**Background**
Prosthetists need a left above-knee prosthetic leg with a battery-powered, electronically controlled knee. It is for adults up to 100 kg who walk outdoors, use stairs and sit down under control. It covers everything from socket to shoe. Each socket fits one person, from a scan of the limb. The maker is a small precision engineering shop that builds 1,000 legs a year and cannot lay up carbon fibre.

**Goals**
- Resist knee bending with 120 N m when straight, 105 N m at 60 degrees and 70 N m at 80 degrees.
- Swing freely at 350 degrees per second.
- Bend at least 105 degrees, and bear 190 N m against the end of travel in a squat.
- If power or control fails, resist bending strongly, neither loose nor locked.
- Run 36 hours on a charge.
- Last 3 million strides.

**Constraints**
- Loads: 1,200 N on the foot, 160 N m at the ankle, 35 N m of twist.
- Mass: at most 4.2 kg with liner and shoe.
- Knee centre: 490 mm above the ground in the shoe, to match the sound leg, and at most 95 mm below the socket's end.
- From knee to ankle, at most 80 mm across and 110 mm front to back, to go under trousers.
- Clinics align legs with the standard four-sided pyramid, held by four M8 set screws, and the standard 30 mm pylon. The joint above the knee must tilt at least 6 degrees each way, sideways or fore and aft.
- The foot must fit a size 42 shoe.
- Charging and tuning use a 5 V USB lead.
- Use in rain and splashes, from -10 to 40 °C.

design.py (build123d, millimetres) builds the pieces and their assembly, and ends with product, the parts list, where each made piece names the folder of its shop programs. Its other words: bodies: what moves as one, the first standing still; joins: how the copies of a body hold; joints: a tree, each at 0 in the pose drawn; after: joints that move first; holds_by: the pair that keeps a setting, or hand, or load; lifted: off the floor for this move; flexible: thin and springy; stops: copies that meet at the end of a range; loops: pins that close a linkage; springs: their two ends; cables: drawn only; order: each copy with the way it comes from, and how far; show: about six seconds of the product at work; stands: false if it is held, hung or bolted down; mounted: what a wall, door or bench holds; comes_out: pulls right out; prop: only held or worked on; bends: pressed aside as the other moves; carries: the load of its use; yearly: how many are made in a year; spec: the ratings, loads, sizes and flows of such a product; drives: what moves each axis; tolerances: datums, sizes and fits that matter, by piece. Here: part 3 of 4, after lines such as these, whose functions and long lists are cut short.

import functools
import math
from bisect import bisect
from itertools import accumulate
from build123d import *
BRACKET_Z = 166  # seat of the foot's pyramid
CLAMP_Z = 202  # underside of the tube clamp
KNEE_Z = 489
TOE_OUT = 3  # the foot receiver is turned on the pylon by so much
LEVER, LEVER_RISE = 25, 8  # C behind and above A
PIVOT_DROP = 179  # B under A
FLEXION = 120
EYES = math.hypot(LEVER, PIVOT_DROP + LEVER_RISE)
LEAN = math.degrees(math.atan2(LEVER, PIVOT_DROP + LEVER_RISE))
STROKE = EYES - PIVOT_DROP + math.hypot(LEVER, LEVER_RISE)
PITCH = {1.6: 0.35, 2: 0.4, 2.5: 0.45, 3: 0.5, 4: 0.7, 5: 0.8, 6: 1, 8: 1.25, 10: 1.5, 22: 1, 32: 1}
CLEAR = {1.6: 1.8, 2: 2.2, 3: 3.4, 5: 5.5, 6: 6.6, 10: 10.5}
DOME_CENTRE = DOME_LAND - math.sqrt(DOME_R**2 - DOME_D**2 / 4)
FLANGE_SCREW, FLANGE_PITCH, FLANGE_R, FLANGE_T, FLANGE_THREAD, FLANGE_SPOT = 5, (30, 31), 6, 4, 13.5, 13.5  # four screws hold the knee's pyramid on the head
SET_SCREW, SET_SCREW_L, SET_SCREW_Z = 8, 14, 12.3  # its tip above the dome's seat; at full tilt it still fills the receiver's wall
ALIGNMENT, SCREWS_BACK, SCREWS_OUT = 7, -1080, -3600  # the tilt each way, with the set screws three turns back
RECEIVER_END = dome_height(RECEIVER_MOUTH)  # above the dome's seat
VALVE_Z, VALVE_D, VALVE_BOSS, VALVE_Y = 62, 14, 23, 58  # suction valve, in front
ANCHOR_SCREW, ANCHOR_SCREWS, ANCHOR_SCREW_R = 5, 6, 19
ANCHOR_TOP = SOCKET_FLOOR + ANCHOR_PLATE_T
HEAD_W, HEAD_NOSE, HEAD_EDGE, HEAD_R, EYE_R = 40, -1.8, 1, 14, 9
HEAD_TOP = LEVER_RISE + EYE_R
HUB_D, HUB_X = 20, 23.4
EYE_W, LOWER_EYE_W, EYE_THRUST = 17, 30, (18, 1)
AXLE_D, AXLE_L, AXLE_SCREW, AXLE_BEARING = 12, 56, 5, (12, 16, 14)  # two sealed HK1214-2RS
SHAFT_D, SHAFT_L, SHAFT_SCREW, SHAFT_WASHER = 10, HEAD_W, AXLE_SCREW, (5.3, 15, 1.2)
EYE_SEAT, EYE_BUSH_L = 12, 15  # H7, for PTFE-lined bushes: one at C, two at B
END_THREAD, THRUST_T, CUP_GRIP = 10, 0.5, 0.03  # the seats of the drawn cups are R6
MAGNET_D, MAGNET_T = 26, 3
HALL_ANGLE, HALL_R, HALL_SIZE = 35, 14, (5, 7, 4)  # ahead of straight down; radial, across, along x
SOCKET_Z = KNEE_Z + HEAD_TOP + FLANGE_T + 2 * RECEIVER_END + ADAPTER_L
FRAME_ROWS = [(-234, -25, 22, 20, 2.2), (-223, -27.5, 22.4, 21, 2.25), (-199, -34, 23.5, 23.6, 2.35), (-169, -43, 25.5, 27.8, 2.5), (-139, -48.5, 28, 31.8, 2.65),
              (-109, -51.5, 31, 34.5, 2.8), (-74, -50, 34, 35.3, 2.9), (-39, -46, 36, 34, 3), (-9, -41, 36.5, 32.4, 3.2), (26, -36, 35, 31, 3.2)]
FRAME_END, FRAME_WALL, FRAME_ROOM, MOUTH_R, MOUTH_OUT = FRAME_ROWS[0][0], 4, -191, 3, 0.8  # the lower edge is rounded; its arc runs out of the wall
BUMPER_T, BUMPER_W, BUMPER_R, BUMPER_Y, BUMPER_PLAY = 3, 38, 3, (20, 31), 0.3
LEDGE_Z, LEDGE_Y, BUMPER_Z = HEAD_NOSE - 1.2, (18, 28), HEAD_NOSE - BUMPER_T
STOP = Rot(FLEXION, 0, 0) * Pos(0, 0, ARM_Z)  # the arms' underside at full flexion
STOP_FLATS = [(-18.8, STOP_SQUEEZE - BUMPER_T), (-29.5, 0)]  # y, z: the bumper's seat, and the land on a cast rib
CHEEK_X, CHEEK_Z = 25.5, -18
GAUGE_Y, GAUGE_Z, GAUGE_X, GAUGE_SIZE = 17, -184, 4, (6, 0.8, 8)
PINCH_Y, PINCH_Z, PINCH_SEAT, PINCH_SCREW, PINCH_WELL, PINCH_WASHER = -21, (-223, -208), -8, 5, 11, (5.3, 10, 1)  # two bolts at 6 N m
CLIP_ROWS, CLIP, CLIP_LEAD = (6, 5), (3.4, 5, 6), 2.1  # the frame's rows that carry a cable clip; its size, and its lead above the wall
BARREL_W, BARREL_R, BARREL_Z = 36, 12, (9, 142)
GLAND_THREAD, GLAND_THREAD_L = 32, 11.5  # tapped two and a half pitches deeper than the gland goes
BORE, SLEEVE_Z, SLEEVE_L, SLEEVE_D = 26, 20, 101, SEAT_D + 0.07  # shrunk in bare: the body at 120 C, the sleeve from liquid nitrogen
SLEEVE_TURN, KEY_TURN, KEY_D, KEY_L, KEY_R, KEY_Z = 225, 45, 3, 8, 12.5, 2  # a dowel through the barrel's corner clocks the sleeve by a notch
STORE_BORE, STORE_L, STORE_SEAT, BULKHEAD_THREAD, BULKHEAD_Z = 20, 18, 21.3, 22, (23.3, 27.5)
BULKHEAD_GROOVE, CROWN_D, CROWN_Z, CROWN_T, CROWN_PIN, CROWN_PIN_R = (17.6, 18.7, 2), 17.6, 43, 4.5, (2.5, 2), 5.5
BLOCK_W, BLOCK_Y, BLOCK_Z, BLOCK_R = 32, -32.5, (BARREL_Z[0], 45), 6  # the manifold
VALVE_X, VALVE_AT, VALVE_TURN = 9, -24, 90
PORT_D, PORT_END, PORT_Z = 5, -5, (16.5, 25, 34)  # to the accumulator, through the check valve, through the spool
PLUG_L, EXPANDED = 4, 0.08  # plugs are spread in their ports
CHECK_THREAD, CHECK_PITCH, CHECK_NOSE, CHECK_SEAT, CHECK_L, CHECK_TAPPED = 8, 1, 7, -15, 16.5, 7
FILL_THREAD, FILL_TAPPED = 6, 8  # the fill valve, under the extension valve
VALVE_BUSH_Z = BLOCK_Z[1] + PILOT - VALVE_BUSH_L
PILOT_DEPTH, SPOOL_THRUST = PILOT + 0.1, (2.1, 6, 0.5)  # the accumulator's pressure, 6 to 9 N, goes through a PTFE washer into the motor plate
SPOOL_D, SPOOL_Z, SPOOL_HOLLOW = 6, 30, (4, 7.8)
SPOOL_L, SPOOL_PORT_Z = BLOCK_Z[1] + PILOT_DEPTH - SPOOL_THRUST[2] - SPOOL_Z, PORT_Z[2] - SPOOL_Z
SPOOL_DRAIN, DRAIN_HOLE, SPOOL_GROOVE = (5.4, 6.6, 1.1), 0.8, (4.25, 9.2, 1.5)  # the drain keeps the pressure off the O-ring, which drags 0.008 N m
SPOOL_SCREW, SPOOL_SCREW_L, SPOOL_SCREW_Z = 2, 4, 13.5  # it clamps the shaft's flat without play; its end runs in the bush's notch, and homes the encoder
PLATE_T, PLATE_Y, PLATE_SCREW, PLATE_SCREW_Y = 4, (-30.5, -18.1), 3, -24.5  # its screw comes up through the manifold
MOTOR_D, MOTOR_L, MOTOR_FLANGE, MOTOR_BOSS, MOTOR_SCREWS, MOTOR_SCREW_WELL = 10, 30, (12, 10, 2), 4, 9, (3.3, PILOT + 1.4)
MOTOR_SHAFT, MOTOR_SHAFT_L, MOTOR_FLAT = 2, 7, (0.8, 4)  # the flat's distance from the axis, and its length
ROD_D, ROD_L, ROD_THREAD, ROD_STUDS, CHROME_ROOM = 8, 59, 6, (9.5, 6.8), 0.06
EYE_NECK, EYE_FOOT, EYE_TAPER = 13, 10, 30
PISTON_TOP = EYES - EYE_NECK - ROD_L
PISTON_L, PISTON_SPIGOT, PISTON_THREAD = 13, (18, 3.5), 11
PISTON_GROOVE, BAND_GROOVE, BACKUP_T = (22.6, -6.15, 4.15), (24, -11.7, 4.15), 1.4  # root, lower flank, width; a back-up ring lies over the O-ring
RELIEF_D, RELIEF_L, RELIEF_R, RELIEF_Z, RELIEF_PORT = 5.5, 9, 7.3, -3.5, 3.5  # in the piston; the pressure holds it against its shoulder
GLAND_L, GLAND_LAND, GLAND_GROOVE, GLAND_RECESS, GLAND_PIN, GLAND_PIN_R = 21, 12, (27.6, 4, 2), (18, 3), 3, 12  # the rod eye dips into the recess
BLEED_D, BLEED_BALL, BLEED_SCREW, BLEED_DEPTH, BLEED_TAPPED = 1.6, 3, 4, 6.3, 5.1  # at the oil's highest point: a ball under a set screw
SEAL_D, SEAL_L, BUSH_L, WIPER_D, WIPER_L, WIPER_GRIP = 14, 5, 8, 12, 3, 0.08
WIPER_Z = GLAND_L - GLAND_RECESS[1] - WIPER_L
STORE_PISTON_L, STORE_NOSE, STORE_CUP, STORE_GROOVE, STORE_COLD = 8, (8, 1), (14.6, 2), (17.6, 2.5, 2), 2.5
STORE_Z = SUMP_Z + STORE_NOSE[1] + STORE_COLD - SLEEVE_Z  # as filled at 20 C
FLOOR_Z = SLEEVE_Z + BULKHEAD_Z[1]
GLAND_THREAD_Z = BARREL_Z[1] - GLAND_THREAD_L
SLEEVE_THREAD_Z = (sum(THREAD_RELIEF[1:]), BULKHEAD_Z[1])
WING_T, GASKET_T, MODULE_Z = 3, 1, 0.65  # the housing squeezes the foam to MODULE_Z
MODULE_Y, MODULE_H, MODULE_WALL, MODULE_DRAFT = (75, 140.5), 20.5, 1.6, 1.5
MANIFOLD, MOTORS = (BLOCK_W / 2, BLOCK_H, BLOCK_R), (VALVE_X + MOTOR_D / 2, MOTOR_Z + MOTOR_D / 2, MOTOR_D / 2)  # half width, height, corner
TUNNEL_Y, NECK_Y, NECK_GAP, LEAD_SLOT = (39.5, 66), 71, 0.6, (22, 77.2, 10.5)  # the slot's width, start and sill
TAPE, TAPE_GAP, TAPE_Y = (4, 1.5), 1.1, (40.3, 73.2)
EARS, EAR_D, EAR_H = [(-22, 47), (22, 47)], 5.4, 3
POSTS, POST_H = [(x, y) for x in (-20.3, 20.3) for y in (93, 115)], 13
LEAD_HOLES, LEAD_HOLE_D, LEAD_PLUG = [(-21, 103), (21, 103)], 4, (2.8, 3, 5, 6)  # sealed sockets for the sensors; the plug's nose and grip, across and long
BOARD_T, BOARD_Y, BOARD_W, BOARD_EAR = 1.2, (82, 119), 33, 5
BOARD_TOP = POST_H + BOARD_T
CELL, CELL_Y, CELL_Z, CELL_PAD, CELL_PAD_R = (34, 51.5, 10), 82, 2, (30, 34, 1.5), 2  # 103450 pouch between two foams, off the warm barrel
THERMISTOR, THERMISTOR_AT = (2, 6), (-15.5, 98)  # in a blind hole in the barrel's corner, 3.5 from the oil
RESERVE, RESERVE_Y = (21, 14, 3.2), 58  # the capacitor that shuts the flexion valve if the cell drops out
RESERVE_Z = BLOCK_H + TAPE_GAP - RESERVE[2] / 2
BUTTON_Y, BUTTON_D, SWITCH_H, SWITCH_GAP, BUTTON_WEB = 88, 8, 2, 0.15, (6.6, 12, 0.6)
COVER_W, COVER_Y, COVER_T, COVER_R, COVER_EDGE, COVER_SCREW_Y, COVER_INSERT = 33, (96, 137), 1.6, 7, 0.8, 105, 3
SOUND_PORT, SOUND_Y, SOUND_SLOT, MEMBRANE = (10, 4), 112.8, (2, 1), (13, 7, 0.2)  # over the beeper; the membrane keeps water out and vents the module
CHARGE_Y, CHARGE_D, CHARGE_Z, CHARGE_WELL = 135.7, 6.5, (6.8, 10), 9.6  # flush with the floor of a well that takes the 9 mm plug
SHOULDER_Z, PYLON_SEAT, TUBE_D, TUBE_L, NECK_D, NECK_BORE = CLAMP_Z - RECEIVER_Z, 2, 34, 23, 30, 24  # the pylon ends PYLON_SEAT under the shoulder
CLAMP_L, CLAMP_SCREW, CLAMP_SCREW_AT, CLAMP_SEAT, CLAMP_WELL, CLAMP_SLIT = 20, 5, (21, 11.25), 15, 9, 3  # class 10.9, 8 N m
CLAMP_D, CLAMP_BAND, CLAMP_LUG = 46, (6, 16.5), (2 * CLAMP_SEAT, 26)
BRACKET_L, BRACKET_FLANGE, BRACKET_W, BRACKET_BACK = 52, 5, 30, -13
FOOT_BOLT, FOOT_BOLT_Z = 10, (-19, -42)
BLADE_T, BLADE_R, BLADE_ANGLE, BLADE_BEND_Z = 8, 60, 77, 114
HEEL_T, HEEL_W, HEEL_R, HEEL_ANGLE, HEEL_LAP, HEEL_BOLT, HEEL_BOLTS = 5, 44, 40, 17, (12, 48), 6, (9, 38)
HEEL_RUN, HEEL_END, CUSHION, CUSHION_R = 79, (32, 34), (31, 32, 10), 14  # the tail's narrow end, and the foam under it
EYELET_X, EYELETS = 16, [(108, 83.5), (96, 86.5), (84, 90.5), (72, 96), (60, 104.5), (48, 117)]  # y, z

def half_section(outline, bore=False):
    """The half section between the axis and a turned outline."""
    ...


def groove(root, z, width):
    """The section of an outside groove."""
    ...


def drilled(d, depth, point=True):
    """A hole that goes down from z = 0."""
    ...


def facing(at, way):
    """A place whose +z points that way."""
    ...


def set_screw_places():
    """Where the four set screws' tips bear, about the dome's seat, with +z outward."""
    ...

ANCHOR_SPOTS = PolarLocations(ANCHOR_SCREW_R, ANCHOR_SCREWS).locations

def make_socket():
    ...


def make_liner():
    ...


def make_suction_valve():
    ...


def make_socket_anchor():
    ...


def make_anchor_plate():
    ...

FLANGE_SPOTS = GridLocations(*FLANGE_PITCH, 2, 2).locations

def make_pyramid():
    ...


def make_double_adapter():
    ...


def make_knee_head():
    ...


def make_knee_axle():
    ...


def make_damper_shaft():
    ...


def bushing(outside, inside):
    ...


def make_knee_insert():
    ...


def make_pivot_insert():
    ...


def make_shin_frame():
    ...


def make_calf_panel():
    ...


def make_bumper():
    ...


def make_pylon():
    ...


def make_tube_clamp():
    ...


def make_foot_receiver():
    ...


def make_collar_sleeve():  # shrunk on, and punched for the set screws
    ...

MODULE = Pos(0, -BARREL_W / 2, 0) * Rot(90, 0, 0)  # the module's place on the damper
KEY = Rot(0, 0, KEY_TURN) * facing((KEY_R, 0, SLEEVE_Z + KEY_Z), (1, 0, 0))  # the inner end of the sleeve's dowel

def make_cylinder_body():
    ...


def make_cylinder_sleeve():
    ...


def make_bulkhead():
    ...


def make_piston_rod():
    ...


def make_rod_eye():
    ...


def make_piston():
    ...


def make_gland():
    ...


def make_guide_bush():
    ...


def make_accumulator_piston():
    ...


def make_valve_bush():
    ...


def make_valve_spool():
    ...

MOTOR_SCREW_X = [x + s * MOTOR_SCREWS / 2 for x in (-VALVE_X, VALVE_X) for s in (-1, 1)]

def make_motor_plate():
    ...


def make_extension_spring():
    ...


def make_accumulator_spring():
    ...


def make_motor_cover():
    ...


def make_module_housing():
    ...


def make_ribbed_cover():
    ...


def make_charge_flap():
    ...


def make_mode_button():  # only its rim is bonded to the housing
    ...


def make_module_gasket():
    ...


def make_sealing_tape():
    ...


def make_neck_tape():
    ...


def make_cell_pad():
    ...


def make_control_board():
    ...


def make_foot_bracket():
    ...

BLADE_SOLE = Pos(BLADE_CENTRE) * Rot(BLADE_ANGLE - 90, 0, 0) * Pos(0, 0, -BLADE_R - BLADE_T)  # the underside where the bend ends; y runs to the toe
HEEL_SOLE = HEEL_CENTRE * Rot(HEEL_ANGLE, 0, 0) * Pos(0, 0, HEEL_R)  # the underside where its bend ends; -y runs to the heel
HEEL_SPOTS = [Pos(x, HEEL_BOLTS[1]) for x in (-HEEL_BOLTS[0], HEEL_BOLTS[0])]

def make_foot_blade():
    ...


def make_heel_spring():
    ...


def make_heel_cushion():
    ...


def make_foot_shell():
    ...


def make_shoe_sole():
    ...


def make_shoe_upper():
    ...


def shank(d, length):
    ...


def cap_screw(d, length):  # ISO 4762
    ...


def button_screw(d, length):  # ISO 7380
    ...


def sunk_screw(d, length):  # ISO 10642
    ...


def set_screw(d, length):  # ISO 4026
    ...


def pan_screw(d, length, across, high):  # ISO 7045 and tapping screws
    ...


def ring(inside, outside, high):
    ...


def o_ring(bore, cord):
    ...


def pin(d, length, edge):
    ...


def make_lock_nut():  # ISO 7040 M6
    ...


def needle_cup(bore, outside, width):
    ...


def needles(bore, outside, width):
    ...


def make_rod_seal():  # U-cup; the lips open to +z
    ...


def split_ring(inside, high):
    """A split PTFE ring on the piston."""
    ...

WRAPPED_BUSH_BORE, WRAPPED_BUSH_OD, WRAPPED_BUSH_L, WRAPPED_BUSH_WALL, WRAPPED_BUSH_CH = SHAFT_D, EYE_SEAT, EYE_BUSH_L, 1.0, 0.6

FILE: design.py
def make_wrapped_bush_bush():  # steel strip, lined with bronze and PTFE
    lead = WRAPPED_BUSH_CH * math.tan(math.radians(20))
    with BuildPart() as bush:
        Cylinder(WRAPPED_BUSH_OD / 2, WRAPPED_BUSH_L, align=(Align.CENTER, Align.CENTER, Align.MIN))
        chamfer(bush.edges().filter_by(GeomType.CIRCLE), WRAPPED_BUSH_CH, lead, reference=bush.faces().filter_by(GeomType.CYLINDER)[0])
        Cylinder(WRAPPED_BUSH_BORE / 2, 3 * WRAPPED_BUSH_L, mode=Mode.SUBTRACT)
        chamfer(bush.edges().filter_by(GeomType.CIRCLE).filter_by(lambda e: abs(e.radius - WRAPPED_BUSH_BORE / 2) < 0.01), 0.2 * WRAPPED_BUSH_WALL)
        with Locations((0, -WRAPPED_BUSH_OD / 2, 0)):
            Box(0.1 + 0.008 * WRAPPED_BUSH_OD, WRAPPED_BUSH_OD, 3 * WRAPPED_BUSH_L, mode=Mode.SUBTRACT)  # the joint
    return bush.part


def ball(d):
    with BuildPart() as part:
        Sphere(d / 2)
    return part.part


CHECK_WAIST = (-12, -6)


def make_check_valve():  # shut, with its ball on the seat; oil comes in by the waist, and passes toward +z
    nose, (head, neck) = CHECK_NOSE - 0.04, CHECK_WAIST
    with BuildPart() as valve:
        revolve(half_section([(CHECK_THREAD, -CHECK_L, 0.5), (CHECK_THREAD, head), (5.5, head), (5.5, neck), (nose, neck), (nose, 0, 0.2)]), Axis.Z)
        add([drilled(5.8, 5.5, False), drilled(3.5, 11, False)], mode=Mode.SUBTRACT)
        with Locations(facing((0, 0, (head + neck) / 2), (1, 0, 0)), facing((0, 0, (head + neck) / 2), (0, 1, 0))):
            Hole(1.6)
        with Locations((0, 0, -4.7)):
            Sphere(2)
        with BuildSketch(Plane.XY.offset(-CHECK_L)):
            RegularPolygon(2, 6, major_radius=False)
        extrude(amount=3, mode=Mode.SUBTRACT)
    return valve.part


def make_relief_valve():  # shut; it opens toward +z
    with BuildPart() as valve:
        add(pin(RELIEF_D + 0.04, RELIEF_L, 0.3))
        for z, way, d, depth in ((0, -1, 2.5, 1.5), (RELIEF_L, 1, RELIEF_PORT, 1)):
            with Locations(facing((0, 0, z), (0, 0, way))):
                add(drilled(d, depth, False), mode=Mode.SUBTRACT)
    return valve.part

def make_fill_valve():  # a ball check under a hexagon; the filling nozzle opens it
    with BuildPart() as valve:
        with BuildSketch():
            RegularPolygon(5, 6, major_radius=False)
        extrude(amount=3.5)
        revolve(half_section([shank(FILL_THREAD, 6), (FILL_THREAD, 0)]), Axis.Z)
        with Locations((0, 0, 3.5)):
            add(drilled(3, 2.5), mode=Mode.SUBTRACT)
    return valve.part


def make_gear_motor():  # flange, planetary gearhead, coreless motor and shut encoder
    with BuildPart() as motor:
        revolve(half_section([(MOTOR_D, -MOTOR_L, 0.4), (MOTOR_D, 0), (MOTOR_BOSS, 0), (MOTOR_BOSS, 0.8)]), Axis.Z)
        Box(*MOTOR_FLANGE, align=(Align.CENTER, Align.CENTER, Align.MAX))
        for z in (-13, -26):
            revolve(groove(MOTOR_D - 0.4, z, 0.3), Axis.Z, mode=Mode.SUBTRACT)
        revolve(half_section([(6.2, -4.55), (6.2, -2.45), (MOTOR_SHAFT + 0.05, -2.45), (MOTOR_SHAFT + 0.05, 1)], True), Axis.Z, mode=Mode.SUBTRACT)
        with GridLocations(MOTOR_SCREWS, 0, 2, 1):
            add(drilled(1.6, MOTOR_FLANGE[2], False), mode=Mode.SUBTRACT)
    return motor.part


def make_gear_motor_shaft():  # with the last planet carrier
    with BuildPart() as part:
        revolve(half_section([(6, -4.5), (6, -2.5), (MOTOR_SHAFT, -2.5), (MOTOR_SHAFT, MOTOR_SHAFT_L, 0.15)]), Axis.Z)
        with Locations((0, MOTOR_FLAT[0], MOTOR_SHAFT_L)):
            Box(MOTOR_SHAFT, MOTOR_SHAFT, MOTOR_FLAT[1], align=(Align.CENTER, Align.MIN, Align.MAX), mode=Mode.SUBTRACT)
    return part.part


def make_cell():
    w, length, t = CELL
    with BuildPart() as cell:
        Box(w, length - 4.5, t, align=(Align.CENTER, Align.MIN, Align.MIN))
        fillet(cell.edges().filter_by(Axis.Y), 0.3 * t)
        with Locations((0, length - 4.5, 0)):  # the protection board, under tape
            Box(w - 7, 4.5, 3.6, align=(Align.CENTER, Align.MIN, Align.MIN))
    return cell.part


def make_standoff():
    with BuildPart() as post:
        with BuildSketch():
            RegularPolygon(2, 6, major_radius=False, rotation=30)
        extrude(amount=POST_H)
        add(drilled(2, WING_T, False))
        with Locations((0, 0, POST_H)):
            add(drilled(2, 4, False), mode=Mode.SUBTRACT)
    return post.part


def make_sensor_socket():
    with BuildPart() as socket:
        add(bushing([(5.5, -WING_T - 0.8, 0.2), (5.5, -WING_T), (LEAD_HOLE_D - 0.05, -WING_T), (LEAD_HOLE_D - 0.05, 2, 0.3)], [(LEAD_PLUG[0], -WING_T - 0.8), (LEAD_PLUG[0], LEAD_PLUG[1] - WING_T - 0.6)]))
    return socket.part


def make_sensor_plug():
    nose, nose_l, grip, grip_l = LEAD_PLUG
    with BuildPart() as plug:
        revolve(half_section([(grip, -grip_l, 0.8), (grip, 0), (nose + 0.04, 0), (nose + 0.04, nose_l, 0.3)]), Axis.Z)
    return plug.part


def make_cable_clip():  # z = 0 sticks to the wall, and the lead runs along y
    with BuildPart() as clip:
        Box(CLIP[1], CLIP[2], 0.8, align=(Align.CENTER, Align.CENTER, Align.MIN))
        Box(CLIP[0], CLIP[2] / 2, CLIP[0], align=(Align.CENTER, Align.CENTER, Align.MIN))
        with Locations(facing((0, 0, CLIP_LEAD), (0, 1, 0))):
            Hole(0.65)
    return clip.part


def make_cover_insert():
    with BuildPart() as insert:
        add(drilled(4, COVER_INSERT, False))
        Hole(1.5)
    return insert.part


def make_charge_socket():
    with BuildPart() as socket:
        add(pin(CHARGE_D, CHARGE_Z[1] - CHARGE_Z[0], 0.3))
        with Locations((0, 0.7, 0)), GridLocations(1.3, 0, 4, 1):  # solder tails
            Cylinder(0.4, 1.2, align=(Align.CENTER, Align.CENTER, Align.MAX))
    return socket.part


def block(size):
    with BuildPart() as part:
        Box(*size)
    return part.part


# ======== Places

PIVOT_Z = KNEE_Z - PIVOT_DROP
KNEE, FOOT = Pos(0, 0, KNEE_Z), Rot(0, 0, TOE_OUT)
PIVOT, EYE = Pos(0, 0, PIVOT_Z), KNEE * Pos(0, -LEVER, LEVER_RISE)
DAMPER = PIVOT * Rot(LEAN, 0, 0)
BACK = DAMPER * MODULE
SIDES = [facing((0, 0, 0), (s, 0, 0)) for s in (-1, 1)]  # lateral, medial
FLIP = Rot(180, 0, 0)
HEAD_SEAT, SOCKET_SEAT, FOOT_SEAT = KNEE * Pos(0, 0, HEAD_TOP + FLANGE_T), Pos(0, 0, SOCKET_Z) * FLIP, FOOT * Pos(0, 0, BRACKET_Z)
VALVES = [DAMPER * Pos(x, VALVE_AT) * Rot(0, 0, turn) for x, turn in ((-VALVE_X, VALVE_TURN), (VALVE_X, 0))]  # flexion shut, extension open
MOTOR = Pos(0, 0, BLOCK_Z[1] + PLATE_T) * Rot(0, 180, 0)
PISTON, GLAND = DAMPER * Pos(0, 0, PISTON_TOP), DAMPER * Pos(0, 0, SLEEVE_Z + SLEEVE_L)
SLEEVE, STORE = DAMPER * Pos(0, 0, SLEEVE_Z), DAMPER * Pos(0, 0, SLEEVE_Z + STORE_Z)
FILL, GALLERY = (DAMPER * facing((x, VALVE_AT, BLOCK_Z[0]), (0, 0, -1)) for x in (VALVE_X, -VALVE_X))
BLEED = GLAND * Pos(0, GLAND_PIN_R, GLAND_L - BLEED_DEPTH + 0.76)  # the ball, on its cone
PLUGS = [*(DAMPER * facing((x, BLOCK_Y, z), (0, 1, 0)) for x in (-VALVE_X, VALVE_X) for z in PORT_Z[::2]), GALLERY * FLIP]
HALL = KNEE * Rot(HALL_ANGLE - 90, 0, 0) * Pos(HALL_SIZE[2] / 2 - CHEEK_X, HALL_R + HALL_SIZE[0] / 2, 0)
CLIPS = [KNEE * Pos(FRAME_WALL - FRAME_ROWS[k][3] + 0.1, sum(FRAME_ROWS[k][1:3]) / 2, FRAME_ROWS[k][0]) * Rot(0, lean, 0) * Location(Plane.YZ) for k, lean in zip(CLIP_ROWS, (0, -2))]
FOOT_BOLTS = [FOOT_SEAT * facing((0, BRACKET_BACK - BLADE_T, z), (0, -1, 0)) for z in FOOT_BOLT_Z]
HEEL_STACKS = [FOOT * BLADE_SOLE * spot for spot in HEEL_SPOTS]
HEEL_WASHER = 1.6
AXLE_ENDS = [axis * side * Pos(0, 0, length / 2) for axis, length in ((KNEE, AXLE_L), (PIVOT, SHAFT_L)) for side in SIDES]
PINCH_BOLTS = [KNEE * facing((PINCH_SEAT, PINCH_Y, z), (-1, 0, 0)) for z in PINCH_Z]


def up(z):
    return Pos(0, 0, z)


def middle(groove):
    return up(groove[1] + groove[2] / 2)


if __name__ == "__main__":
    assembly = Compound(children=[
        up(SOCKET_Z) * make_socket(),  # Socket-1
        up(SOCKET_Z) * make_liner(),  # Liner-1
        facing((0, VALVE_Y, SOCKET_Z + VALVE_Z), (0, 1, 0)) * make_suction_valve(),  # Suction valve-1
        SOCKET_SEAT * make_socket_anchor(),  # Socket anchor-1
        up(SOCKET_Z) * make_anchor_plate(),  # Anchor plate-1
        *[up(SOCKET_Z + ANCHOR_TOP) * spot * sunk_screw(ANCHOR_SCREW, ANCHOR_TOP) for spot in ANCHOR_SPOTS],  # Anchor screw
        HEAD_SEAT * make_pyramid(),  # Pyramid-1
        *[HEAD_SEAT * spot * sunk_screw(FLANGE_SCREW, 16) for spot in FLANGE_SPOTS],  # Pyramid screw
        HEAD_SEAT * up(RECEIVER_END) * make_double_adapter(),  # Double adapter-1
        *[seat * place * up(SET_SCREW_L) * set_screw(SET_SCREW, SET_SCREW_L) for seat in (HEAD_SEAT, SOCKET_SEAT, FOOT_SEAT) for place in set_screw_places()],  # Alignment screw
        KNEE * make_knee_head(),  # Knee head-1
        KNEE * SIDES[0] * up(HEAD_W / 2) * ring(HUB_D + 0.05, MAGNET_D, MAGNET_T),  # Ring magnet-1
        *[KNEE * side * up(HUB_X - 0.4 - AXLE_BEARING[2] / 2) * needle_cup(*AXLE_BEARING) for side in SIDES],  # Knee bearing cup
        *[KNEE * side * up(HUB_X - 0.4 - AXLE_BEARING[2] / 2) * needles(*AXLE_BEARING) for side in SIDES],  # Knee bearing needles
        *[KNEE * side * up(HUB_X + 0.05) * ring(AXLE_D + 0.1, HUB_D, THRUST_T) for side in SIDES],  # Knee thrust washer
        KNEE * SIDES[1] * make_knee_axle(),  # Knee axle-1
        *[KNEE * side * make_knee_insert() for side in SIDES],  # Knee insert
        *[end * ring(*SHAFT_WASHER) for end in AXLE_ENDS],  # Axle washer
        *[end * up(SHAFT_WASHER[2]) * button_screw(AXLE_SCREW, 8) for end in AXLE_ENDS],  # Axle screw
        KNEE * make_shin_frame(),  # Shin frame-1
        KNEE * make_calf_panel(),  # Calf panel-1
        *[KNEE * seat * make_bumper() for seat in (Pos(0, sum(BUMPER_Y) / 2, BUMPER_Z), STOP * Pos(0, *STOP_FLATS[0]))],  # Bumper
        *[place * make_cable_clip() for place in CLIPS],  # Cable clip
        HALL * block((HALL_SIZE[2], *HALL_SIZE[:2])),  # Hall sensor-1
        *[KNEE * Pos(x, GAUGE_Y - GAUGE_SIZE[1] / 2, GAUGE_Z) * block(GAUGE_SIZE) for x in (-GAUGE_X, GAUGE_X)],  # Strain gauge
        *[axis * SIDES[1] * make_damper_shaft() for axis in (PIVOT, EYE)],  # Damper shaft
        *[PIVOT * side * make_pivot_insert() for side in SIDES],  # Pivot insert
        *[EYE * side * up(HEAD_W / 2) * ring(*SHAFT_WASHER) for side in SIDES],  # Shaft washer
        *[EYE * side * up(HEAD_W / 2 + SHAFT_WASHER[2]) * button_screw(SHAFT_SCREW, 8) for side in SIDES],  # Shaft screw
        *[place * make_wrapped_bush_bush() for place in (*(PIVOT * side for side in SIDES), EYE * SIDES[0] * up(-EYE_BUSH_L / 2))],  # Eye bush
        *[axis * side * up(width / 2 + 0.05) * ring(SHAFT_D + 0.1, *EYE_THRUST) for axis, width in ((PIVOT, LOWER_EYE_W), (EYE, EYE_W)) for side in SIDES],  # Eye thrust washer
        DAMPER * make_cylinder_body(),  # Cylinder body-1
        DAMPER * KEY * pin(KEY_D, KEY_L, 0.3),  # Dowel-1
        SLEEVE * Rot(0, 0, SLEEVE_TURN) * make_cylinder_sleeve(),  # Cylinder sleeve-1
        SLEEVE * make_bulkhead(),  # Bulkhead-1
        STORE * make_accumulator_piston(),  # Accumulator piston-1
        *[place * middle(size) * o_ring(17, 1.5) for place, size in ((STORE, STORE_GROOVE), (SLEEVE, BULKHEAD_GROOVE))],  # Accumulator O-ring
        STORE * up(STORE_CUP[1]) * make_accumulator_spring(),  # Accumulator spring-1
        DAMPER * up(FLOOR_Z) * make_extension_spring(),  # Extension spring-1
        PISTON * make_piston(),  # Piston-1
        PISTON * middle(PISTON_GROOVE) * up(-BACKUP_T / 2) * o_ring(22, 2),  # Piston O-ring-1
        PISTON * up(sum(PISTON_GROOVE[1:]) - BACKUP_T) * split_ring(PISTON_GROOVE[0], BACKUP_T),  # Back-up ring-1
        PISTON * Pos(RELIEF_R, 0, RELIEF_Z - RELIEF_L) * make_relief_valve(),  # Relief valve-1
        PISTON * middle(BAND_GROOVE) * up(-2) * split_ring(BAND_GROOVE[0], 4),  # Guide band-1
        PISTON * make_piston_rod(),  # Piston rod-1
        DAMPER * up(EYES) * make_rod_eye(),  # Rod eye-1
        GLAND * make_gland(),  # Gland-1
        GLAND * make_guide_bush(),  # Guide bush-1
        GLAND * up(BUSH_L + SEAL_L) * FLIP * make_rod_seal(),  # Rod seal-1
        GLAND * up(WIPER_Z) * ring(ROD_D - 0.1, WIPER_D + WIPER_GRIP, WIPER_L),  # Wiper-1
        BLEED * ball(BLEED_BALL),  # Bleed ball-1
        BLEED * up(BLEED_BALL / 2 + BLEED_SCREW) * set_screw(BLEED_SCREW, BLEED_SCREW),  # Bleed screw-1
        GLAND * middle(GLAND_GROOVE) * o_ring(27, 1.5),  # Gland O-ring-1
        *[DAMPER * facing((x, CHECK_SEAT, PORT_Z[1]), (0, 1, 0)) * make_check_valve() for x in (-VALVE_X, VALVE_X)],  # Check valve
        *[place * pin(PORT_D + EXPANDED, PLUG_L, 0.3) for place in PLUGS],  # Port plug
        FILL * ring(FILL_THREAD, 11, 1),  # Bonded seal-1
        FILL * up(1) * make_fill_valve(),  # Fill valve-1
        *[DAMPER * Pos(x, VALVE_AT, VALVE_BUSH_Z) * make_valve_bush() for x in (-VALVE_X, VALVE_X)],  # Valve bush
        *[valve * up(SPOOL_Z) * make_valve_spool() for valve in VALVES],  # Valve spool
        *[valve * up(SPOOL_Z) * middle(SPOOL_GROOVE) * o_ring(4.2, 1) for valve in VALVES],  # Spool O-ring
        *[valve * facing((0, MOTOR_FLAT[0] + SPOOL_SCREW_L, SPOOL_Z + SPOOL_SCREW_Z), (0, 1, 0)) * set_screw(SPOOL_SCREW, SPOOL_SCREW_L) for valve in VALVES],  # Spool screw
        *[valve * up(SPOOL_Z + SPOOL_L) * ring(*SPOOL_THRUST) for valve in VALVES],  # Spool thrust washer
        DAMPER * up(BLOCK_Z[1]) * make_motor_plate(),  # Motor plate-1
        DAMPER * Pos(0, PLATE_SCREW_Y, BLOCK_Z[0]) * FLIP * cap_screw(PLATE_SCREW, 40),  # Plate screw-1
        *[DAMPER * Pos(x, VALVE_AT) * MOTOR * make_gear_motor() for x in (-VALVE_X, VALVE_X)],  # Valve motor
        *[valve * MOTOR * make_gear_motor_shaft() for valve in VALVES],  # Valve motor shaft
        *[DAMPER * Pos(x, VALVE_AT, BLOCK_Z[1] + MOTOR_SCREW_WELL[1]) * FLIP * pan_screw(1.6, 3, 3.2, 1.3) for x in MOTOR_SCREW_X],  # Motor screw
        BACK * Pos(*THERMISTOR_AT, -THERMISTOR[1]) * pin(*THERMISTOR, 0.3),  # Thermistor-1
        BACK * make_motor_cover(),  # Motor cover-1
        BACK * Pos(0, RESERVE_Y, RESERVE_Z) * block(RESERVE),  # Reserve capacitor-1
        BACK * Pos(0, TAPE_Y[0]) * make_sealing_tape(),  # Sealing tape-1
        BACK * Pos(0, TAPE_Y[1]) * make_neck_tape(),  # Neck tape-1
        BACK * make_module_gasket(),  # Module gasket-1
        *[BACK * Pos(*spot) * make_sensor_socket() for spot in LEAD_HOLES],  # Sensor socket
        *[BACK * Pos(*spot, -WING_T - 0.8) * make_sensor_plug() for spot in LEAD_HOLES],  # Sensor plug
        BACK * Pos(0, CELL_Y, CELL_Z) * make_cell(),  # Cell-1
        *[BACK * Pos(0, sum(BOARD_Y) / 2, (below + above - CELL_PAD[2]) / 2) * make_cell_pad() for below, above in ((GASKET_T, CELL_Z), (CELL_Z + CELL[2], POST_H))],  # Cell pad
        *[BACK * Pos(*spot) * make_standoff() for spot in POSTS],  # Standoff
        BACK * up(POST_H) * make_control_board(),  # Control board-1
        BACK * make_module_housing(),  # Module housing-1
        *[BACK * Pos(*spot, z) * pan_screw(2, 6, 4, 1.6) for spots, z in ((POSTS, BOARD_TOP + MODULE_WALL), (EARS, EAR_H)) for spot in spots],  # Housing screw
        BACK * Pos(0, SOUND_Y, MODULE_H - MODULE_WALL - MEMBRANE[2] / 2) * block(MEMBRANE),  # Vent membrane-1
        BACK * Pos(0, BUTTON_Y) * make_mode_button(),  # Mode button-1
        BACK * Pos(0, CHARGE_Y, CHARGE_Z[0]) * make_charge_socket(),  # Charging socket-1
        BACK * make_charge_flap(),  # Charging flap-1
        BACK * Pos(0, COVER_SCREW_Y, MODULE_H) * make_cover_insert(),  # Cover insert-1
        BACK * make_ribbed_cover(),  # Ribbed cover-1
        BACK * Pos(0, COVER_SCREW_Y, MODULE_H + COVER_T) * button_screw(3, 5),  # Cover screw-1
        *[place * ring(*PINCH_WASHER) for place in PINCH_BOLTS],  # Pinch washer
        *[place * up(PINCH_WASHER[2]) * cap_screw(PINCH_SCREW, 20) for place in PINCH_BOLTS],  # Frame pinch bolt
        up(CLAMP_Z - PYLON_SEAT) * make_pylon(),  # Pylon-1
        FOOT * up(CLAMP_Z) * make_tube_clamp(),  # Tube clamp-1
        FOOT * up(CLAMP_Z) * facing((CLAMP_SEAT, *CLAMP_SCREW_AT), (1, 0, 0)) * cap_screw(CLAMP_SCREW, CLAMP_LUG[0]),  # Clamp pinch bolt-1
        FOOT_SEAT * up(RECEIVER_END) * make_collar_sleeve(),  # Collar sleeve-1
        FOOT_SEAT * up(RECEIVER_END) * make_foot_receiver(),  # Foot receiver-1
        FOOT_SEAT * make_foot_bracket(),  # Foot bracket-1
        FOOT * make_foot_blade(),  # Foot blade-1
        *[place * ring(CLEAR[FOOT_BOLT], 20, 2) for place in FOOT_BOLTS],  # Foot washer
        *[place * up(2) * button_screw(FOOT_BOLT, 20) for place in FOOT_BOLTS],  # Foot bolt
        FOOT * make_heel_spring(),  # Heel spring-1
        FOOT * HEEL_SOLE * Pos(0, CUSHION[1] / 2 - HEEL_RUN, -CUSHION[2]) * make_heel_cushion(),  # Heel cushion-1
        *[place * up(BLADE_T) * ring(6.4, 12, HEEL_WASHER) for place in HEEL_STACKS],  # Heel washer
        *[place * up(-HEEL_T) * FLIP * sunk_screw(HEEL_BOLT, 25) for place in HEEL_STACKS],  # Heel bolt
        *[place * up(BLADE_T + HEEL_WASHER) * make_lock_nut() for place in HEEL_STACKS],  # Heel nut
        FOOT * make_foot_shell(),  # Foot shell-1
        FOOT * make_shoe_sole(),  # Shoe sole-1
        FOOT * make_shoe_upper(),  # Shoe upper-1
    ])


# ======== The product

def at(place, *point):
    return [round(v, 3) for v in (place * Pos(*(point or (0, 0, 0)))).position]


def way(place, *vector):
    return [round(v, 5) for v in (place * Pos(*vector)).position - place.position]


def copies(name, *numbers):
    return [f"{name}-{k}" for k in numbers]


def put(names, direction=None, travel=40, **more):
    return {"put": [names] if isinstance(names, str) else names, **({"from": direction, "travel": travel} if direction else {}), **more}


def from_each_side(*names, first=1, travel=40):
    """The lateral copy, then the medial one."""
    return [put([f"{name}-{first + k}" for name in names], direction, travel) for k, direction in enumerate((LATERAL, MEDIAL))]


def group(name, *steps):
    return {"group": name, "steps": list(steps)}


def alignment_screws(seat, first):
    return [put(f"Alignment screw-{first + k}", way(seat * place, 0, 0, 1), 15) for k, place in enumerate(set_screw_places())]


def made(name, material, finish, **more):
    return {name: {"folder": name.lower().replace(" ", "_"), "material": material, "finish": finish, **more}}


def thread(male, d, start, end, pitch=None):
    ends = [[0, 0, point] if isinstance(point, (int, float)) else point for point in (start, end)]
    return {"male": male, "d": d, "pitch": pitch or PITCH[d], "from": ends[0], "to": ends[1]}


def lead(d, finish, *points):
    """A cable through points (body, place, point, direction)."""
    return {"d": d, "finish": finish, "through": [[part, at(place, *point), way(place, *direction)] for part, place, point, direction in points]}


def in_module(d, finish, *points):
    return lead(d, finish, *(("cylinder", BACK, *point) for point in points))


UP, DOWN, LATERAL, MEDIAL, FRONT, REAR = [0, 0, 1], [0, 0, -1], [-1, 0, 0], [1, 0, 0], [0, 1, 0], [0, -1, 0]
ROD_WAY, EYE_WAY, OUTWARD, INWARD = way(DAMPER, 0, 0, 1), way(DAMPER, 0, 0, -1), way(BACK, 0, 0, 1), way(BACK, 0, 0, -1)
ALUMINIUM, STAINLESS, STEEL = "aluminium 7075-T6", "stainless steel 420", "alloy steel 42CrMo4"
PLUG_Z, GAUGE_PLUG_Z = BOARD_TOP + 1.5, BOARD_TOP + 0.9  # where the leads enter the JST SH sockets, and the gauges' lower JST SUR
HK1214 = "sealed drawn cup needle bearing HK1214-2RS, 12 x 16 x 14"
GEAR_MOTOR = "coreless gear motor 10 x 30, 3 V, 8 ohm, precious-metal brushes, 1500 h, planetary 64 to 1, 190 rpm, shut encoder, 2 mm shaft"
CARBON_FOOT = "prosthetic foot springs, carbon-epoxy blade with heel plate, size 26, for 100 kg, tested to ISO 22675"
TRAINER = "trainer, size 42, left"


def sensor_lead(s, *start):
    """From the frame in a slack loop to the damper, and up its side to the plug."""
    x, y = LEAD_HOLES[s > 0]
    return lead(1.2, "black plastic", *(("shin", KNEE, *point) for point in start), ("cylinder", DAMPER, (s * 20, -6, 42), (0, 0, 1)), ("cylinder", DAMPER, (s * 20.5, -7.5, y - 14), (0, 0, 1)),
                ("cylinder", DAMPER, (x, -10, y - LEAD_PLUG[2] / 2), (0, 0, 1)))


product = {
    "name": "Above-knee prosthetic leg with a microprocessor-controlled hydraulic knee",
    "yearly": 1000,
    "pieces": {
        **made("Socket", "PA12", "black plastic"),
        **made("Socket anchor", STAINLESS, "blackened steel"),
        **made("Anchor plate", ALUMINIUM, "aluminium"),
        **made("Pyramid", STAINLESS, "stainless steel"),
        **made("Double adapter", STAINLESS, "stainless steel"),
        **made("Knee head", ALUMINIUM, "aluminium"),
        **made("Knee axle", "hardened shaft steel", "bright steel"),
        **made("Knee insert", ALUMINIUM, "black anodised"),
        **made("Shin frame", "aluminium A356", "gloss black paint"),
        **made("Calf panel", "PC-ABS", "black plastic"),
        **made("Bumper", "TPU", "black rubber"),
        **made("Damper shaft", "hardened shaft steel", "bright steel"),
        **made("Pivot insert", ALUMINIUM, "black anodised"),
        **made("Cylinder body", ALUMINIUM, "black anodised", threads=[thread(False, GLAND_THREAD, GLAND_THREAD_Z, BARREL_Z[1])]),
        **made("Cylinder sleeve", ALUMINIUM, "grey anodised", threads=[thread(False, BULKHEAD_THREAD, *SLEEVE_THREAD_Z)]),
        **made("Bulkhead", ALUMINIUM, "aluminium", threads=[thread(True, BULKHEAD_THREAD, *BULKHEAD_Z)]),
        **made("Accumulator piston", ALUMINIUM, "aluminium"),
        **made("Accumulator spring", "spring steel", "steel"),
        **made("Extension spring", "spring steel", "steel"),
        **made("Piston", ALUMINIUM, "aluminium", threads=[thread(False, ROD_THREAD, -PISTON_THREAD, 0)]),
        **made("Piston rod", STEEL, "chrome", threads=[thread(True, ROD_THREAD, -ROD_STUDS[0], 0), thread(True, ROD_THREAD, ROD_L, ROD_L + ROD_STUDS[1])]),
        **made("Rod eye", STEEL, "nickel", threads=[thread(False, ROD_THREAD, -EYE_NECK, -EYE_SEAT / 2)]),
        **made("Gland", ALUMINIUM, "black anodised", threads=[thread(True, GLAND_THREAD, GLAND_LAND, GLAND_L)]),
        **made("Guide bush", "phosphor bronze", "bronze"),
        **made("Valve bush", STEEL, "bright steel"),
        **made("Valve spool", "stainless steel 303", "stainless steel"),
        **made("Motor plate", ALUMINIUM, "aluminium"),
        **made("Module gasket", "foam", "black rubber"),
        **made("Cell pad", "foam", "black rubber"),
        **made("Control board", "FR4", "green"),
        **made("Module housing", "PC-ABS", "#b4b3ab plastic"),
        **made("Motor cover", "PC-ABS", "#b4b3ab plastic"),
        **made("Mode button", "TPU", "#9a9a98 plastic"),
        **made("Charging flap", "silicone", "#f5cf0a plastic"),
        **made("Ribbed cover", "PC-ABS", "#56616b plastic"),
        **made("Pylon", ALUMINIUM, "aluminium"),
        **made("Tube clamp", ALUMINIUM, "black anodised"),
        **made("Foot receiver", STAINLESS, "stainless steel"),
        **made("Foot bracket", STAINLESS, "stainless steel"),
        **made("Heel cushion", "foam", "grey rubber"),
        **made("Foot shell", "TPU", "#e09a62 plastic"),
        "Foot blade": {"bought": CARBON_FOOT, "material": "carbon fibre epoxy laminate", "finish": "#3c3e3c plastic", "grams": 97},
        "Heel spring": {"bought": CARBON_FOOT, "material": "carbon fibre epoxy laminate", "finish": "#3c3e3c plastic", "grams": 35},
        "Liner": {"bought": "silicone suction liner with a sealing ring, above-knee, size 30", "material": "silicone", "finish": "grey rubber", "grams": 260},
        "Suction valve": {"bought": "socket expulsion valve, 14 mm stem", "material": "ABS", "finish": "black plastic", "grams": 3},
        "Anchor screw": {"bought": "ISO10642 M5x25"},
        "Dowel": {"bought": "ISO2338 3x8"},
        "Alignment screw": {"bought": "ISO4026 M8x14", "finish": "zinc steel"},  # class 45H, 15 N m
        "Pyramid screw": {"bought": "ISO10642 M5x16"},
        "Ring magnet": {"bought": "ring magnet 26 x 20 x 3, magnetised across, neodymium", "material": "neodymium magnet", "finish": "nickel", "grams": 4.8},
        "Knee bearing cup": {"bought": HK1214, "material": "case-hardened sheet steel", "finish": "bright steel", "grams": 3.4},
        "Knee bearing needles": {"bought": HK1214, "material": "bearing steel 100Cr6 needles in a steel cage", "finish": "bright steel", "grams": 3.6},
        "Eye bush": {"bought": "wrapped composite bush 10 x 12 x 15", "material": "mild steel strip with sintered bronze and PTFE lining", "finish": "tin-plated steel", "grams": 3.89},
        "Knee thrust washer": {"bought": "PTFE thrust washer 12 x 20 x 0.5", "material": "PTFE", "finish": "white plastic", "grams": 0.2},
        "Eye thrust washer": {"bought": "plastic thrust washer 10 x 18 x 1", "material": "acetal (POM)", "finish": "grey plastic", "grams": 0.25},
        "Spool thrust washer": {"bought": "PTFE thrust washer 2 x 6 x 0.5", "material": "PTFE", "finish": "white plastic", "grams": 0.03},
        "Axle washer": {"bought": "large or penny washer ISO7093 M5, 15 x 1.2, blackened steel", "material": "mild steel", "finish": "blackened steel", "grams": 1.45},
        "Axle screw": {"bought": "ISO7380 M5x8", "finish": "blackened steel"},
        "Shaft washer": {"bought": "large or penny washer ISO7093 M5, 15 x 1.2, zinc steel", "material": "mild steel", "finish": "zinc steel", "grams": 1.45},
        "Shaft screw": {"bought": "ISO7380 M5x8"},
        "Hall sensor": {"bought": "linear Hall angle sensor, potted, 3.3 V 6 mA, with lead", "material": "epoxy", "finish": "black plastic", "grams": 0.5},
        "Cable clip": {"bought": "self-adhesive miniature cable clip 5 x 6, for 1.2 mm", "material": "PA6", "finish": "black plastic", "grams": 0.05},
        "Strain gauge": {"bought": "foil strain gauge half bridge 1000 ohm, encapsulated, with lead", "material": "polyimide", "finish": "amber plastic", "grams": 0.1},
        "Accumulator O-ring": {"bought": "ORING 17x1.5", "material": "rubber NBR"},
        "Piston O-ring": {"bought": "ORING 22x2", "material": "rubber NBR"},
        "Gland O-ring": {"bought": "ORING 27x1.5", "material": "rubber NBR"},
        "Spool O-ring": {"bought": "ORING 4.2x1", "material": "rubber NBR"},
        "Guide band": {"bought": "PTFE piston guide band 26 x 24 x 4, split", "material": "PTFE", "finish": "brown plastic", "grams": 0.7, "flexible": True},
        "Rod seal": {"bought": "hydraulic rod seal 8 x 14 x 4, polyurethane u-cup, 400 bar", "material": "polyurethane rubber, 93 Shore A", "finish": "blue", "grams": 0.4},
        "Back-up ring": {"bought": "PTFE back-up ring 22.6 x 26 x 1.4, split", "material": "PTFE", "finish": "white plastic", "grams": 0.4, "flexible": True},
        "Wiper": {"bought": "metal-cased rod wiper 8 x 12 x 3, nitrile lip, press fit", "material": "rubber NBR in a steel case", "finish": "black rubber", "grams": 0.6},
        "Relief valve": {"bought": "press-in cartridge relief valve 5.5 x 9, opens at 140 bar", "material": "stainless steel", "finish": "stainless steel", "grams": 1.2},
        "Bleed ball": {"bought": "BALL 3"},
        "Bleed screw": {"bought": "ISO4026 M4x4", "finish": "blackened steel"},

        "Check valve": {"bought": "screw-in cartridge check valve M8 x 1, seat 3.5, opens at 0.1 bar, 250 bar", "material": "stainless steel", "finish": "stainless steel", "grams": 3,
                        "threads": [thread(True, CHECK_THREAD, -CHECK_L, CHECK_WAIST[0], CHECK_PITCH)]},
        "Port plug": {"bought": "expander sealing plug 5 x 4, 350 bar", "material": "stainless steel", "finish": "stainless steel", "grams": 0.6},
        "Bonded seal": {"bought": "bonded seal M6, 6.7 x 11 x 1, nitrile, 400 bar", "material": "zinc steel", "finish": "zinc steel", "grams": 0.34},
        "Fill valve": {"bought": "ball-check fill valve M6, 250 bar", "material": "stainless steel", "finish": "stainless steel", "grams": 3, "threads": [thread(True, FILL_THREAD, 0, -6)]},
        "Spool screw": {"bought": "ISO4026 M2x4"},
        "Plate screw": {"bought": "ISO4762 M3x40"},
        "Motor screw": {"bought": "ISO7045 M1.6x3"},
        "Valve motor": {"bought": GEAR_MOTOR, "material": "steel", "finish": "nickel", "grams": 13, "threads": [thread(False, 1.6, [x, 0, 0], [x, 0, -MOTOR_FLANGE[2]]) for x in (-MOTOR_SCREWS / 2, MOTOR_SCREWS / 2)]},
        "Valve motor shaft": {"bought": GEAR_MOTOR, "material": "steel", "finish": "steel", "grams": 0.7},
        "Cell": {"bought": "lithium pouch cell 103450, 3.7 V, 1.8 Ah, with protection board and thermistor", "material": "cell in aluminium foil", "finish": "aluminium", "grams": 35},
        "Standoff": {"bought": "male-female hexagon standoff M2 x 13 + 3, 4 across flats, brass", "material": "brass", "finish": "brass", "grams": 1.4,
                     "threads": [thread(True, 2, 0, -WING_T), thread(False, 2, POST_H, POST_H - 4)]},
        "Reserve capacitor": {"bought": "flat supercapacitor 0.47 F 4.2 V, 21 x 14 x 3.2, with leads", "material": "aluminium foil laminate", "finish": "aluminium", "grams": 1.6},
        "Sensor socket": {"bought": "sealed miniature socket, 4 poles, for a 4 mm hole, IP67, with lead", "material": "PA6", "finish": "black plastic", "grams": 0.3},
        "Sensor plug": {"bought": "sealed miniature angled plug, overmoulded, 4 poles, keyed, IP67", "material": "TPU", "finish": "black plastic", "grams": 0.3},
        "Thermistor": {"bought": "NTC thermistor probe 10k, 2 x 6, to 150 C, with leads", "material": "epoxy", "finish": "black plastic", "grams": 0.1},
        **{name: {"bought": f"self-adhesive closed-cell foam sealing tape 4 x 1.5, {length} long", "material": "foam", "finish": "black rubber", "grams": 0.1} for name, length in (("Sealing tape", 56), ("Neck tape", 53))},
        "Vent membrane": {"bought": "self-adhesive waterproof acoustic vent membrane 13 x 7", "material": "polyester fabric", "finish": "white plastic", "grams": 0.02},
        "Collar sleeve": {"bought": "heat-shrink sleeve 40 mm, 2 to 1, polyolefin", "material": "rubber", "finish": "black plastic", "grams": 1.3},
        "Housing screw": {"bought": "ISO7045 M2x6"},
        "Charging socket": {"bought": "sealed magnetic USB socket, 4 poles, 6.5 mm, 5 V 1 A", "material": "brass in plastic", "finish": "gold", "grams": 0.8},
        "Cover insert": {"bought": "INSERT M3x3"},
        "Cover screw": {"bought": "ISO7380 M3x5", "finish": "stainless steel"},
        "Pinch washer": {"bought": "ISO7089 M5", "finish": "blackened steel"},
        "Frame pinch bolt": {"bought": "ISO4762 M5x20", "finish": "blackened steel"},
        "Clamp pinch bolt": {"bought": "ISO4762 M5x30"},
        "Foot washer": {"bought": "ISO7089 M10", "finish": "blackened steel"},
        "Foot bolt": {"bought": "ISO7380 M10x20", "finish": "stainless steel"},
        "Heel washer": {"bought": "ISO7089 M6"},
        "Heel bolt": {"bought": "ISO10642 M6x25"},
        "Heel nut": {"bought": "ISO7040 M6"},
        "Shoe sole": {"bought": TRAINER, "material": "foam", "finish": "white plastic", "grams": 170, "prop": True},
        "Shoe upper": {"bought": TRAINER, "material": "fabric", "finish": "black fabric", "grams": 110, "prop": True},
    },
    "bodies": {
        "socket": ["Socket-1"],
        **{f"alignment screw {k}": [f"Alignment screw-{k}"] for k in range(1, 5)},
        "thigh": ["Knee head-1", "Pyramid-1", "Ring magnet-1", "Damper shaft-2", *copies("Eye thrust washer", 3, 4), *copies("Pyramid screw", 1, 2, 3, 4),
                  *(copy for name in ("Knee bearing cup", "Shaft washer", "Shaft screw") for copy in copies(name, 1, 2))],
        "shin": ["Shin frame-1", "Calf panel-1", "Hall sensor-1", "Knee axle-1", "Damper shaft-1", "Pylon-1", "Tube clamp-1", "Clamp pinch bolt-1", "Foot receiver-1", "Collar sleeve-1",
                 "Foot bracket-1", "Foot blade-1", "Heel spring-1", "Heel cushion-1", "Foot shell-1", "Shoe sole-1", "Shoe upper-1", *copies("Alignment screw", 9, 10, 11, 12),
                 *(copy for name in ("Axle washer", "Axle screw") for copy in copies(name, 1, 2, 3, 4)),
                 *(copy for name in ("Strain gauge", "Knee bearing needles", "Knee thrust washer", "Knee insert", "Pivot insert", "Eye thrust washer", "Pinch washer", "Frame pinch bolt",
                                     "Bumper", "Cable clip", "Foot washer", "Foot bolt", "Heel washer", "Heel bolt", "Heel nut") for copy in copies(name, 1, 2))],
        "cylinder": ["Cylinder body-1", "Dowel-1", "Cylinder sleeve-1", "Bulkhead-1", "Accumulator O-ring-2", "Gland-1", "Guide bush-1", "Rod seal-1", "Wiper-1", "Gland O-ring-1", "Bleed ball-1", "Bleed screw-1",
                     "Bonded seal-1", "Fill valve-1", "Motor plate-1", "Plate screw-1", "Module gasket-1", "Sealing tape-1", "Cell-1", "Reserve capacitor-1", "Control board-1", "Module housing-1", "Vent membrane-1",
                     "Mode button-1", "Charging socket-1", "Charging flap-1", "Cover insert-1", "Ribbed cover-1", "Cover screw-1", "Extension spring-1", "Accumulator spring-1",
                     "Motor cover-1", "Neck tape-1", "Thermistor-1", *copies("Port plug", *range(1, 6)), *copies("Housing screw", *range(1, 7)),
                     *(copy for name in ("Eye bush", "Check valve", "Valve bush", "Spool thrust washer", "Valve motor", "Cell pad", "Sensor socket", "Sensor plug") for copy in copies(name, 1, 2)),
                     *(copy for name in ("Motor screw", "Standoff") for copy in copies(name, 1, 2, 3, 4))],
        "rod": ["Piston rod-1", "Piston-1", "Piston O-ring-1", "Back-up ring-1", "Guide band-1", "Relief valve-1", "Rod eye-1", "Eye bush-3"],
        "accumulator": ["Accumulator piston-1", "Accumulator O-ring-1"],
        **{f"{name} spool": [f"{piece}-{k}" for piece in ("Valve spool", "Spool O-ring", "Spool screw", "Valve motor shaft")] for k, name in enumerate(("flexion", "extension"), 1)},
    },
    # Every metal thread but the fill valve's, the bleed screw's and the heel nuts' is set with locking compound, which the joins don't name
    "joins": [
        *([copy, "Socket-1", "glue"] for copy in ("Socket anchor-1", "Anchor plate-1", "Suction valve-1")), ["Ring magnet-1", "Knee head-1", "glue"],  # the bond seals the socket's floor
        ["Liner-1", "Anchor plate-1", "rests"],  # it is rolled onto the limb, and suction under its ring holds it in the socket
        *([cup, "Knee head-1", "press"] for cup in copies("Knee bearing cup", 1, 2)), ["Eye bush-3", "Rod eye-1", "press"], ["Relief valve-1", "Piston-1", "press"],
        *([copy, "Shin frame-1", "glue"] for copy in ("Calf panel-1", "Hall sensor-1")),
        *([copy, "Shin frame-1", "glue"] for name in ("Bumper", "Cable clip", "Strain gauge") for copy in copies(name, 1, 2)),
        *([copy, "Shin frame-1", "press"] for name in ("Knee insert", "Pivot insert") for copy in copies(name, 1, 2)),
        *([copy, "Cylinder body-1", "press"] for name in ("Eye bush", "Valve bush") for copy in copies(name, 1, 2)),
        *([copy, "Cylinder body-1", "press"] for copy in ("Dowel-1", "Cylinder sleeve-1", *copies("Port plug", *range(1, 6)))),  # the sleeve is shrunk in, the plugs are spread
        ["Guide bush-1", "Gland-1", "press"], ["Wiper-1", "Gland-1", "press"], ["Rod seal-1", "Gland-1", "press"],
        *([copy, "Cylinder body-1", "glue"] for copy in ("Sealing tape-1", "Thermistor-1", *copies("Sensor socket", 1, 2))), *([f"Sensor plug-{k}", f"Sensor socket-{k}", "press"] for k in (1, 2)),
        ["Cell pad-1", "Module gasket-1", "glue"], ["Cell pad-2", "Control board-1", "glue"],
        *([copy, "Motor cover-1", "glue"] for copy in ("Reserve capacitor-1", "Neck tape-1")),
        *([copy, "Module housing-1", "glue"] for copy in ("Charging socket-1", "Mode button-1", "Vent membrane-1")),
        ["Cover insert-1", "Module housing-1", "press"],  # knurled, and melted in
        ["Pylon-1", "Shin frame-1", "clamp"], ["Pylon-1", "Foot receiver-1", "clamp"], ["Foot receiver-1", "Tube clamp-1", "clamp"], ["Heel cushion-1", "Heel spring-1", "glue"],
    ],
    "joints": [
        *({"name": f"alignment screw {k}", "type": "screw", "on": "socket", "moves": f"alignment screw {k}", "at": at(HEAD_SEAT * place), "axis": way(HEAD_SEAT * place, 0, 0, -1), "pitch": PITCH[SET_SCREW],
           "range": [SCREWS_OUT, 0], "comes_out": True} for k, place in enumerate(set_screw_places(), 1)),
        {"name": "alignment", "type": "ball", "on": "socket", "moves": "thigh", "at": at(HEAD_SEAT, 0, 0, DOME_CENTRE), "axis": UP, "range": {name: [-ALIGNMENT, ALIGNMENT] for name in ("tilt", "lean", "turn")},
         "after": {f"alignment screw {k}": SCREWS_BACK for k in range(1, 5)}, "holds_by": ["Alignment screw-1", "Pyramid-1"], "lifted": True},
        {"name": "knee", "type": "hinge", "on": "thigh", "moves": "shin", "at": at(KNEE), "axis": LATERAL, "range": [0, FLEXION], "holds_by": "load", "lifted": True},  # the wearer moves it, and the oil holds it
        {"name": "lower pivot", "type": "hinge", "on": "shin", "moves": "cylinder", "at": at(PIVOT), "axis": LATERAL},
        {"name": "stroke", "type": "slide", "on": "cylinder", "moves": "rod", "at": at(GLAND), "axis": EYE_WAY, "range": [0, STROKE]},
        {"name": "accumulator", "type": "slide", "on": "cylinder", "moves": "accumulator", "at": at(STORE), "axis": ROD_WAY, "range": [-STORE_COLD, STORE_L - STORE_Z - STORE_PISTON_L], "holds_by": "load"},
        {"name": "flexion valve", "type": "hinge", "on": "cylinder", "moves": "flexion spool", "at": at(VALVES[0], 0, 0, SPOOL_Z), "axis": EYE_WAY, "range": [0, VALVE_TURN]},
        {"name": "extension valve", "type": "hinge", "on": "cylinder", "moves": "extension spool", "at": at(VALVES[1], 0, 0, SPOOL_Z), "axis": ROD_WAY, "range": [0, VALVE_TURN]},
    ],
    "loops": [{"between": ["rod", "thigh"], "at": at(EYE), "axis": LATERAL}],
    "stops": [*({"joint": "knee", "at": end, "between": ["Knee head-1", copy]} for end, copy in ((0, "Bumper-1"), (FLEXION, "Shin frame-1"))),
              *({"joint": f"{name} valve", "at": end, "between": [f"Spool screw-{k}", f"Valve bush-{k}"]} for k, name in enumerate(("flexion", "extension"), 1) for end in (0, VALVE_TURN))],
    "bends": [["Bumper-2", "Knee head-1"]],
    "springs": [{"copy": "Extension spring-1", "from": ["cylinder", at(DAMPER, 0, 0, FLOOR_Z)], "to": ["rod", at(PISTON, 0, 0, -PISTON_L)]},
                {"copy": "Accumulator spring-1", "from": ["accumulator", at(STORE, 0, 0, STORE_CUP[1])], "to": ["cylinder", at(SLEEVE, 0, 0, CROWN_Z - CROWN_T)]}],
    # The hip moves the knee and the oil brakes it; only the two valves have motors.
    "drives": [{"joint": f"{name} valve", "by": [f"Valve motor-{k}", f"Valve motor shaft-{k}"], "rated": 0.02, "peak": 0.035, "speed": 800} for k, name in enumerate(("flexion", "extension"), 1)],
    # Rails: CHARGE 5 V 0.25 A and USB data, for tuning, from the charging socket (4 cores, J1) to the charger U1, which stops when the cell's thermistor reads under 0 or over 45 C;
    # VBAT 3.7 V, 1.1 A at most, from the cell (3 cores with the thermistor, J2) through the fuse F1, backed by the reserve capacitor (2 cores, C14);
    # +3V3, 60 mA, from the regulator U2. VMOTOR 3 V, 1 A, from the regulator U4. Valve motors: 0.38 A each when stalled, through the 1.4 A bridges Q1 to Q8, with their encoders on +3V3 (6 cores each, J3 and J4).
    # Hall sensor: +3V3 and an analogue input (3 cores, J5). The barrel's thermistor: an analogue input (2 cores, J5). Strain gauges: one bridge on +3V3 into the amplifier U5 (4 cores, J6);
    # the processor's converter zeroes it through R19, by up to 5 mV/V, while the leg hangs. Inertial unit, beeper and button are on the board.
    # There is no brake, fan or stop button. If the cell drops out, the capacitor gives 0.4 C, and shutting the flexion valve takes 0.05. If the processor hangs, its watchdog frees the gates, whose
    # resistors drive that valve shut while the motors' rail runs on for 0.3 s. With the barrel at 60 C the knee beeps; at 75 C, or with the cell at 55 C, it keeps its stance damping until it has cooled.
    "cables": [
        *(in_module(0.8, "grey plastic", ((x, 78.2, MOTORS[1] - 0.2), (0, 0.1, 1)), ((x, BOARD_Y[0], PLUG_Z), (0, 1, 0))) for x in (-VALVE_X, VALVE_X)),
        *(in_module(0.7, colour, ((x, RESERVE_Y + RESERVE[1] / 2, RESERVE_Z - 1), (0, 1, -0.5)), ((x, NECK_Y + 2, 9.5), (0, 1, 0)), ((x, 78.8, 12), (0, 0.5, 1)), ((x, BOARD_Y[0] - 0.5, 15.2), (0, 1, 0.2)),
                    ((x, BOARD_Y[0] + 2, BOARD_TOP + 0.35), (0, 1, -0.3))) for x, colour in ((-1.5, "red plastic"), (1.5, "black plastic"))),
        *(in_module(0.5, "blue plastic", ((THERMISTOR_AT[0], THERMISTOR_AT[1] + dy, 0), (-0.5, 0, 1)), ((-18.4, THERMISTOR_AT[1] + dy, 2.5), (-0.5, 0.1, 1)), ((-19.2, 100.5 + dy, PLUG_Z - 3), (0, 0.2, 1)),
                    ((-BOARD_W / 2, 101.7 + dy, PLUG_Z), (1, 0.1, 0))) for dy in (-0.3, 0.3)),
        *(in_module(0.8, colour, ((x, CELL_Y + CELL[1] - 2.5, CELL_Z + 3.6), (0, 0, 1)), ((x, 130.4, 11), (0, -0.3, 1)), ((x, 126, 14.2), (0, -1, 0.3)), ((x, BOARD_Y[1], PLUG_Z), (0, -1, 0)))
          for x, colour in ((-10, "red plastic"), (-9, "yellow plastic"), (-8, "black plastic"))),
        *(in_module(0.6, colour, ((1.3 * k, CHARGE_Y + 0.7, CHARGE_Z[0] - 1), (0.3, -0.1, -1)), ((5, CHARGE_Y - 0.6 * k, 4), (1, 0, 0)), ((9 + k, 134.8, 6.5), (0, -0.3, 1)), ((9 + k, 129, 13), (0, -1, 0.6)),
                    ((9 + k, BOARD_Y[1], PLUG_Z), (0, -1, 0))) for k, colour in ((1.5, "red plastic"), (0.5, "white plastic"), (-0.5, "green plastic"), (-1.5, "black plastic"))),
        *(in_module(1.2, "black plastic", ((x, y, 2), (0, 0, 1)), ((x, y, z - 4.3), (0, 0, 1)), ((math.copysign(BOARD_W / 2, x), y, z), (-x / abs(x), 0, 0)))
          for (x, y), z in zip(LEAD_HOLES, (PLUG_Z, GAUGE_PLUG_Z))),
        sensor_lead(-1, ((-23.5, 10.9, -15.6), (0, 0.4, -1)), ((-23.5, 12, -27), (0, -0.1, -1)), ((-27.5, 6, -48), (-0.1, -0.5, -1)), *((at(KNEE.inverse() * clip, 0, 0, CLIP_LEAD), DOWN) for clip in CLIPS),
                    ((-24.5, -7, -144), (0.15, 0.1, -1)), ((-21.7, -7.5, -154), (1, -0.2, 0))),
        lead(0.6, "black plastic", *(("shin", KNEE, (s * GAUGE_X / 2, GAUGE_Y - 0.5, GAUGE_Z + 4), (0.3, 0.2 * s, -s)) for s in (-1, 1))),  # from gauge to gauge
        sensor_lead(1, ((GAUGE_X, GAUGE_Y - 0.8, GAUGE_Z + 4), (0.3, -0.2, 1)), ((13, 14, -174), (1, -0.1, 0.3)), ((19.2, 11, -161), (0.1, -0.2, 1))),
        lead(3, "black fabric", *(("shin", FOOT, (EYELET_X * (-1) ** (k + 1), y, z + 1), (0, -1, 0.1 * (k + 2))) for k, (y, z) in enumerate(EYELETS[:-1])),  # the shoelace
             ("shin", FOOT, (EYELET_X, *EYELETS[-1]), (1, -0.3, 0.4)), ("shin", FOOT, (43, 32, 112), (1, -0.4, -1)), ("shin", FOOT, (61, 22, 82), (0.5, -0.2, -1))),
    ],
    "order": [
        group("accumulator", put("Accumulator piston-1"), put("Accumulator O-ring-1", EYE_WAY, 15)),
        group("bulkhead", put("Bulkhead-1"), put("Accumulator O-ring-2", EYE_WAY, 15)),
        group("piston", put("Piston-1"), put("Relief valve-1", EYE_WAY), put("Guide band-1", EYE_WAY, 15), put("Piston O-ring-1", ROD_WAY, 15), put("Back-up ring-1", ROD_WAY, 15), put("Piston rod-1", ROD_WAY)),
        group("gland", put("Gland-1"), put("Rod seal-1", EYE_WAY), put("Guide bush-1", EYE_WAY), put("Wiper-1", ROD_WAY), put("Gland O-ring-1", EYE_WAY, 15)),
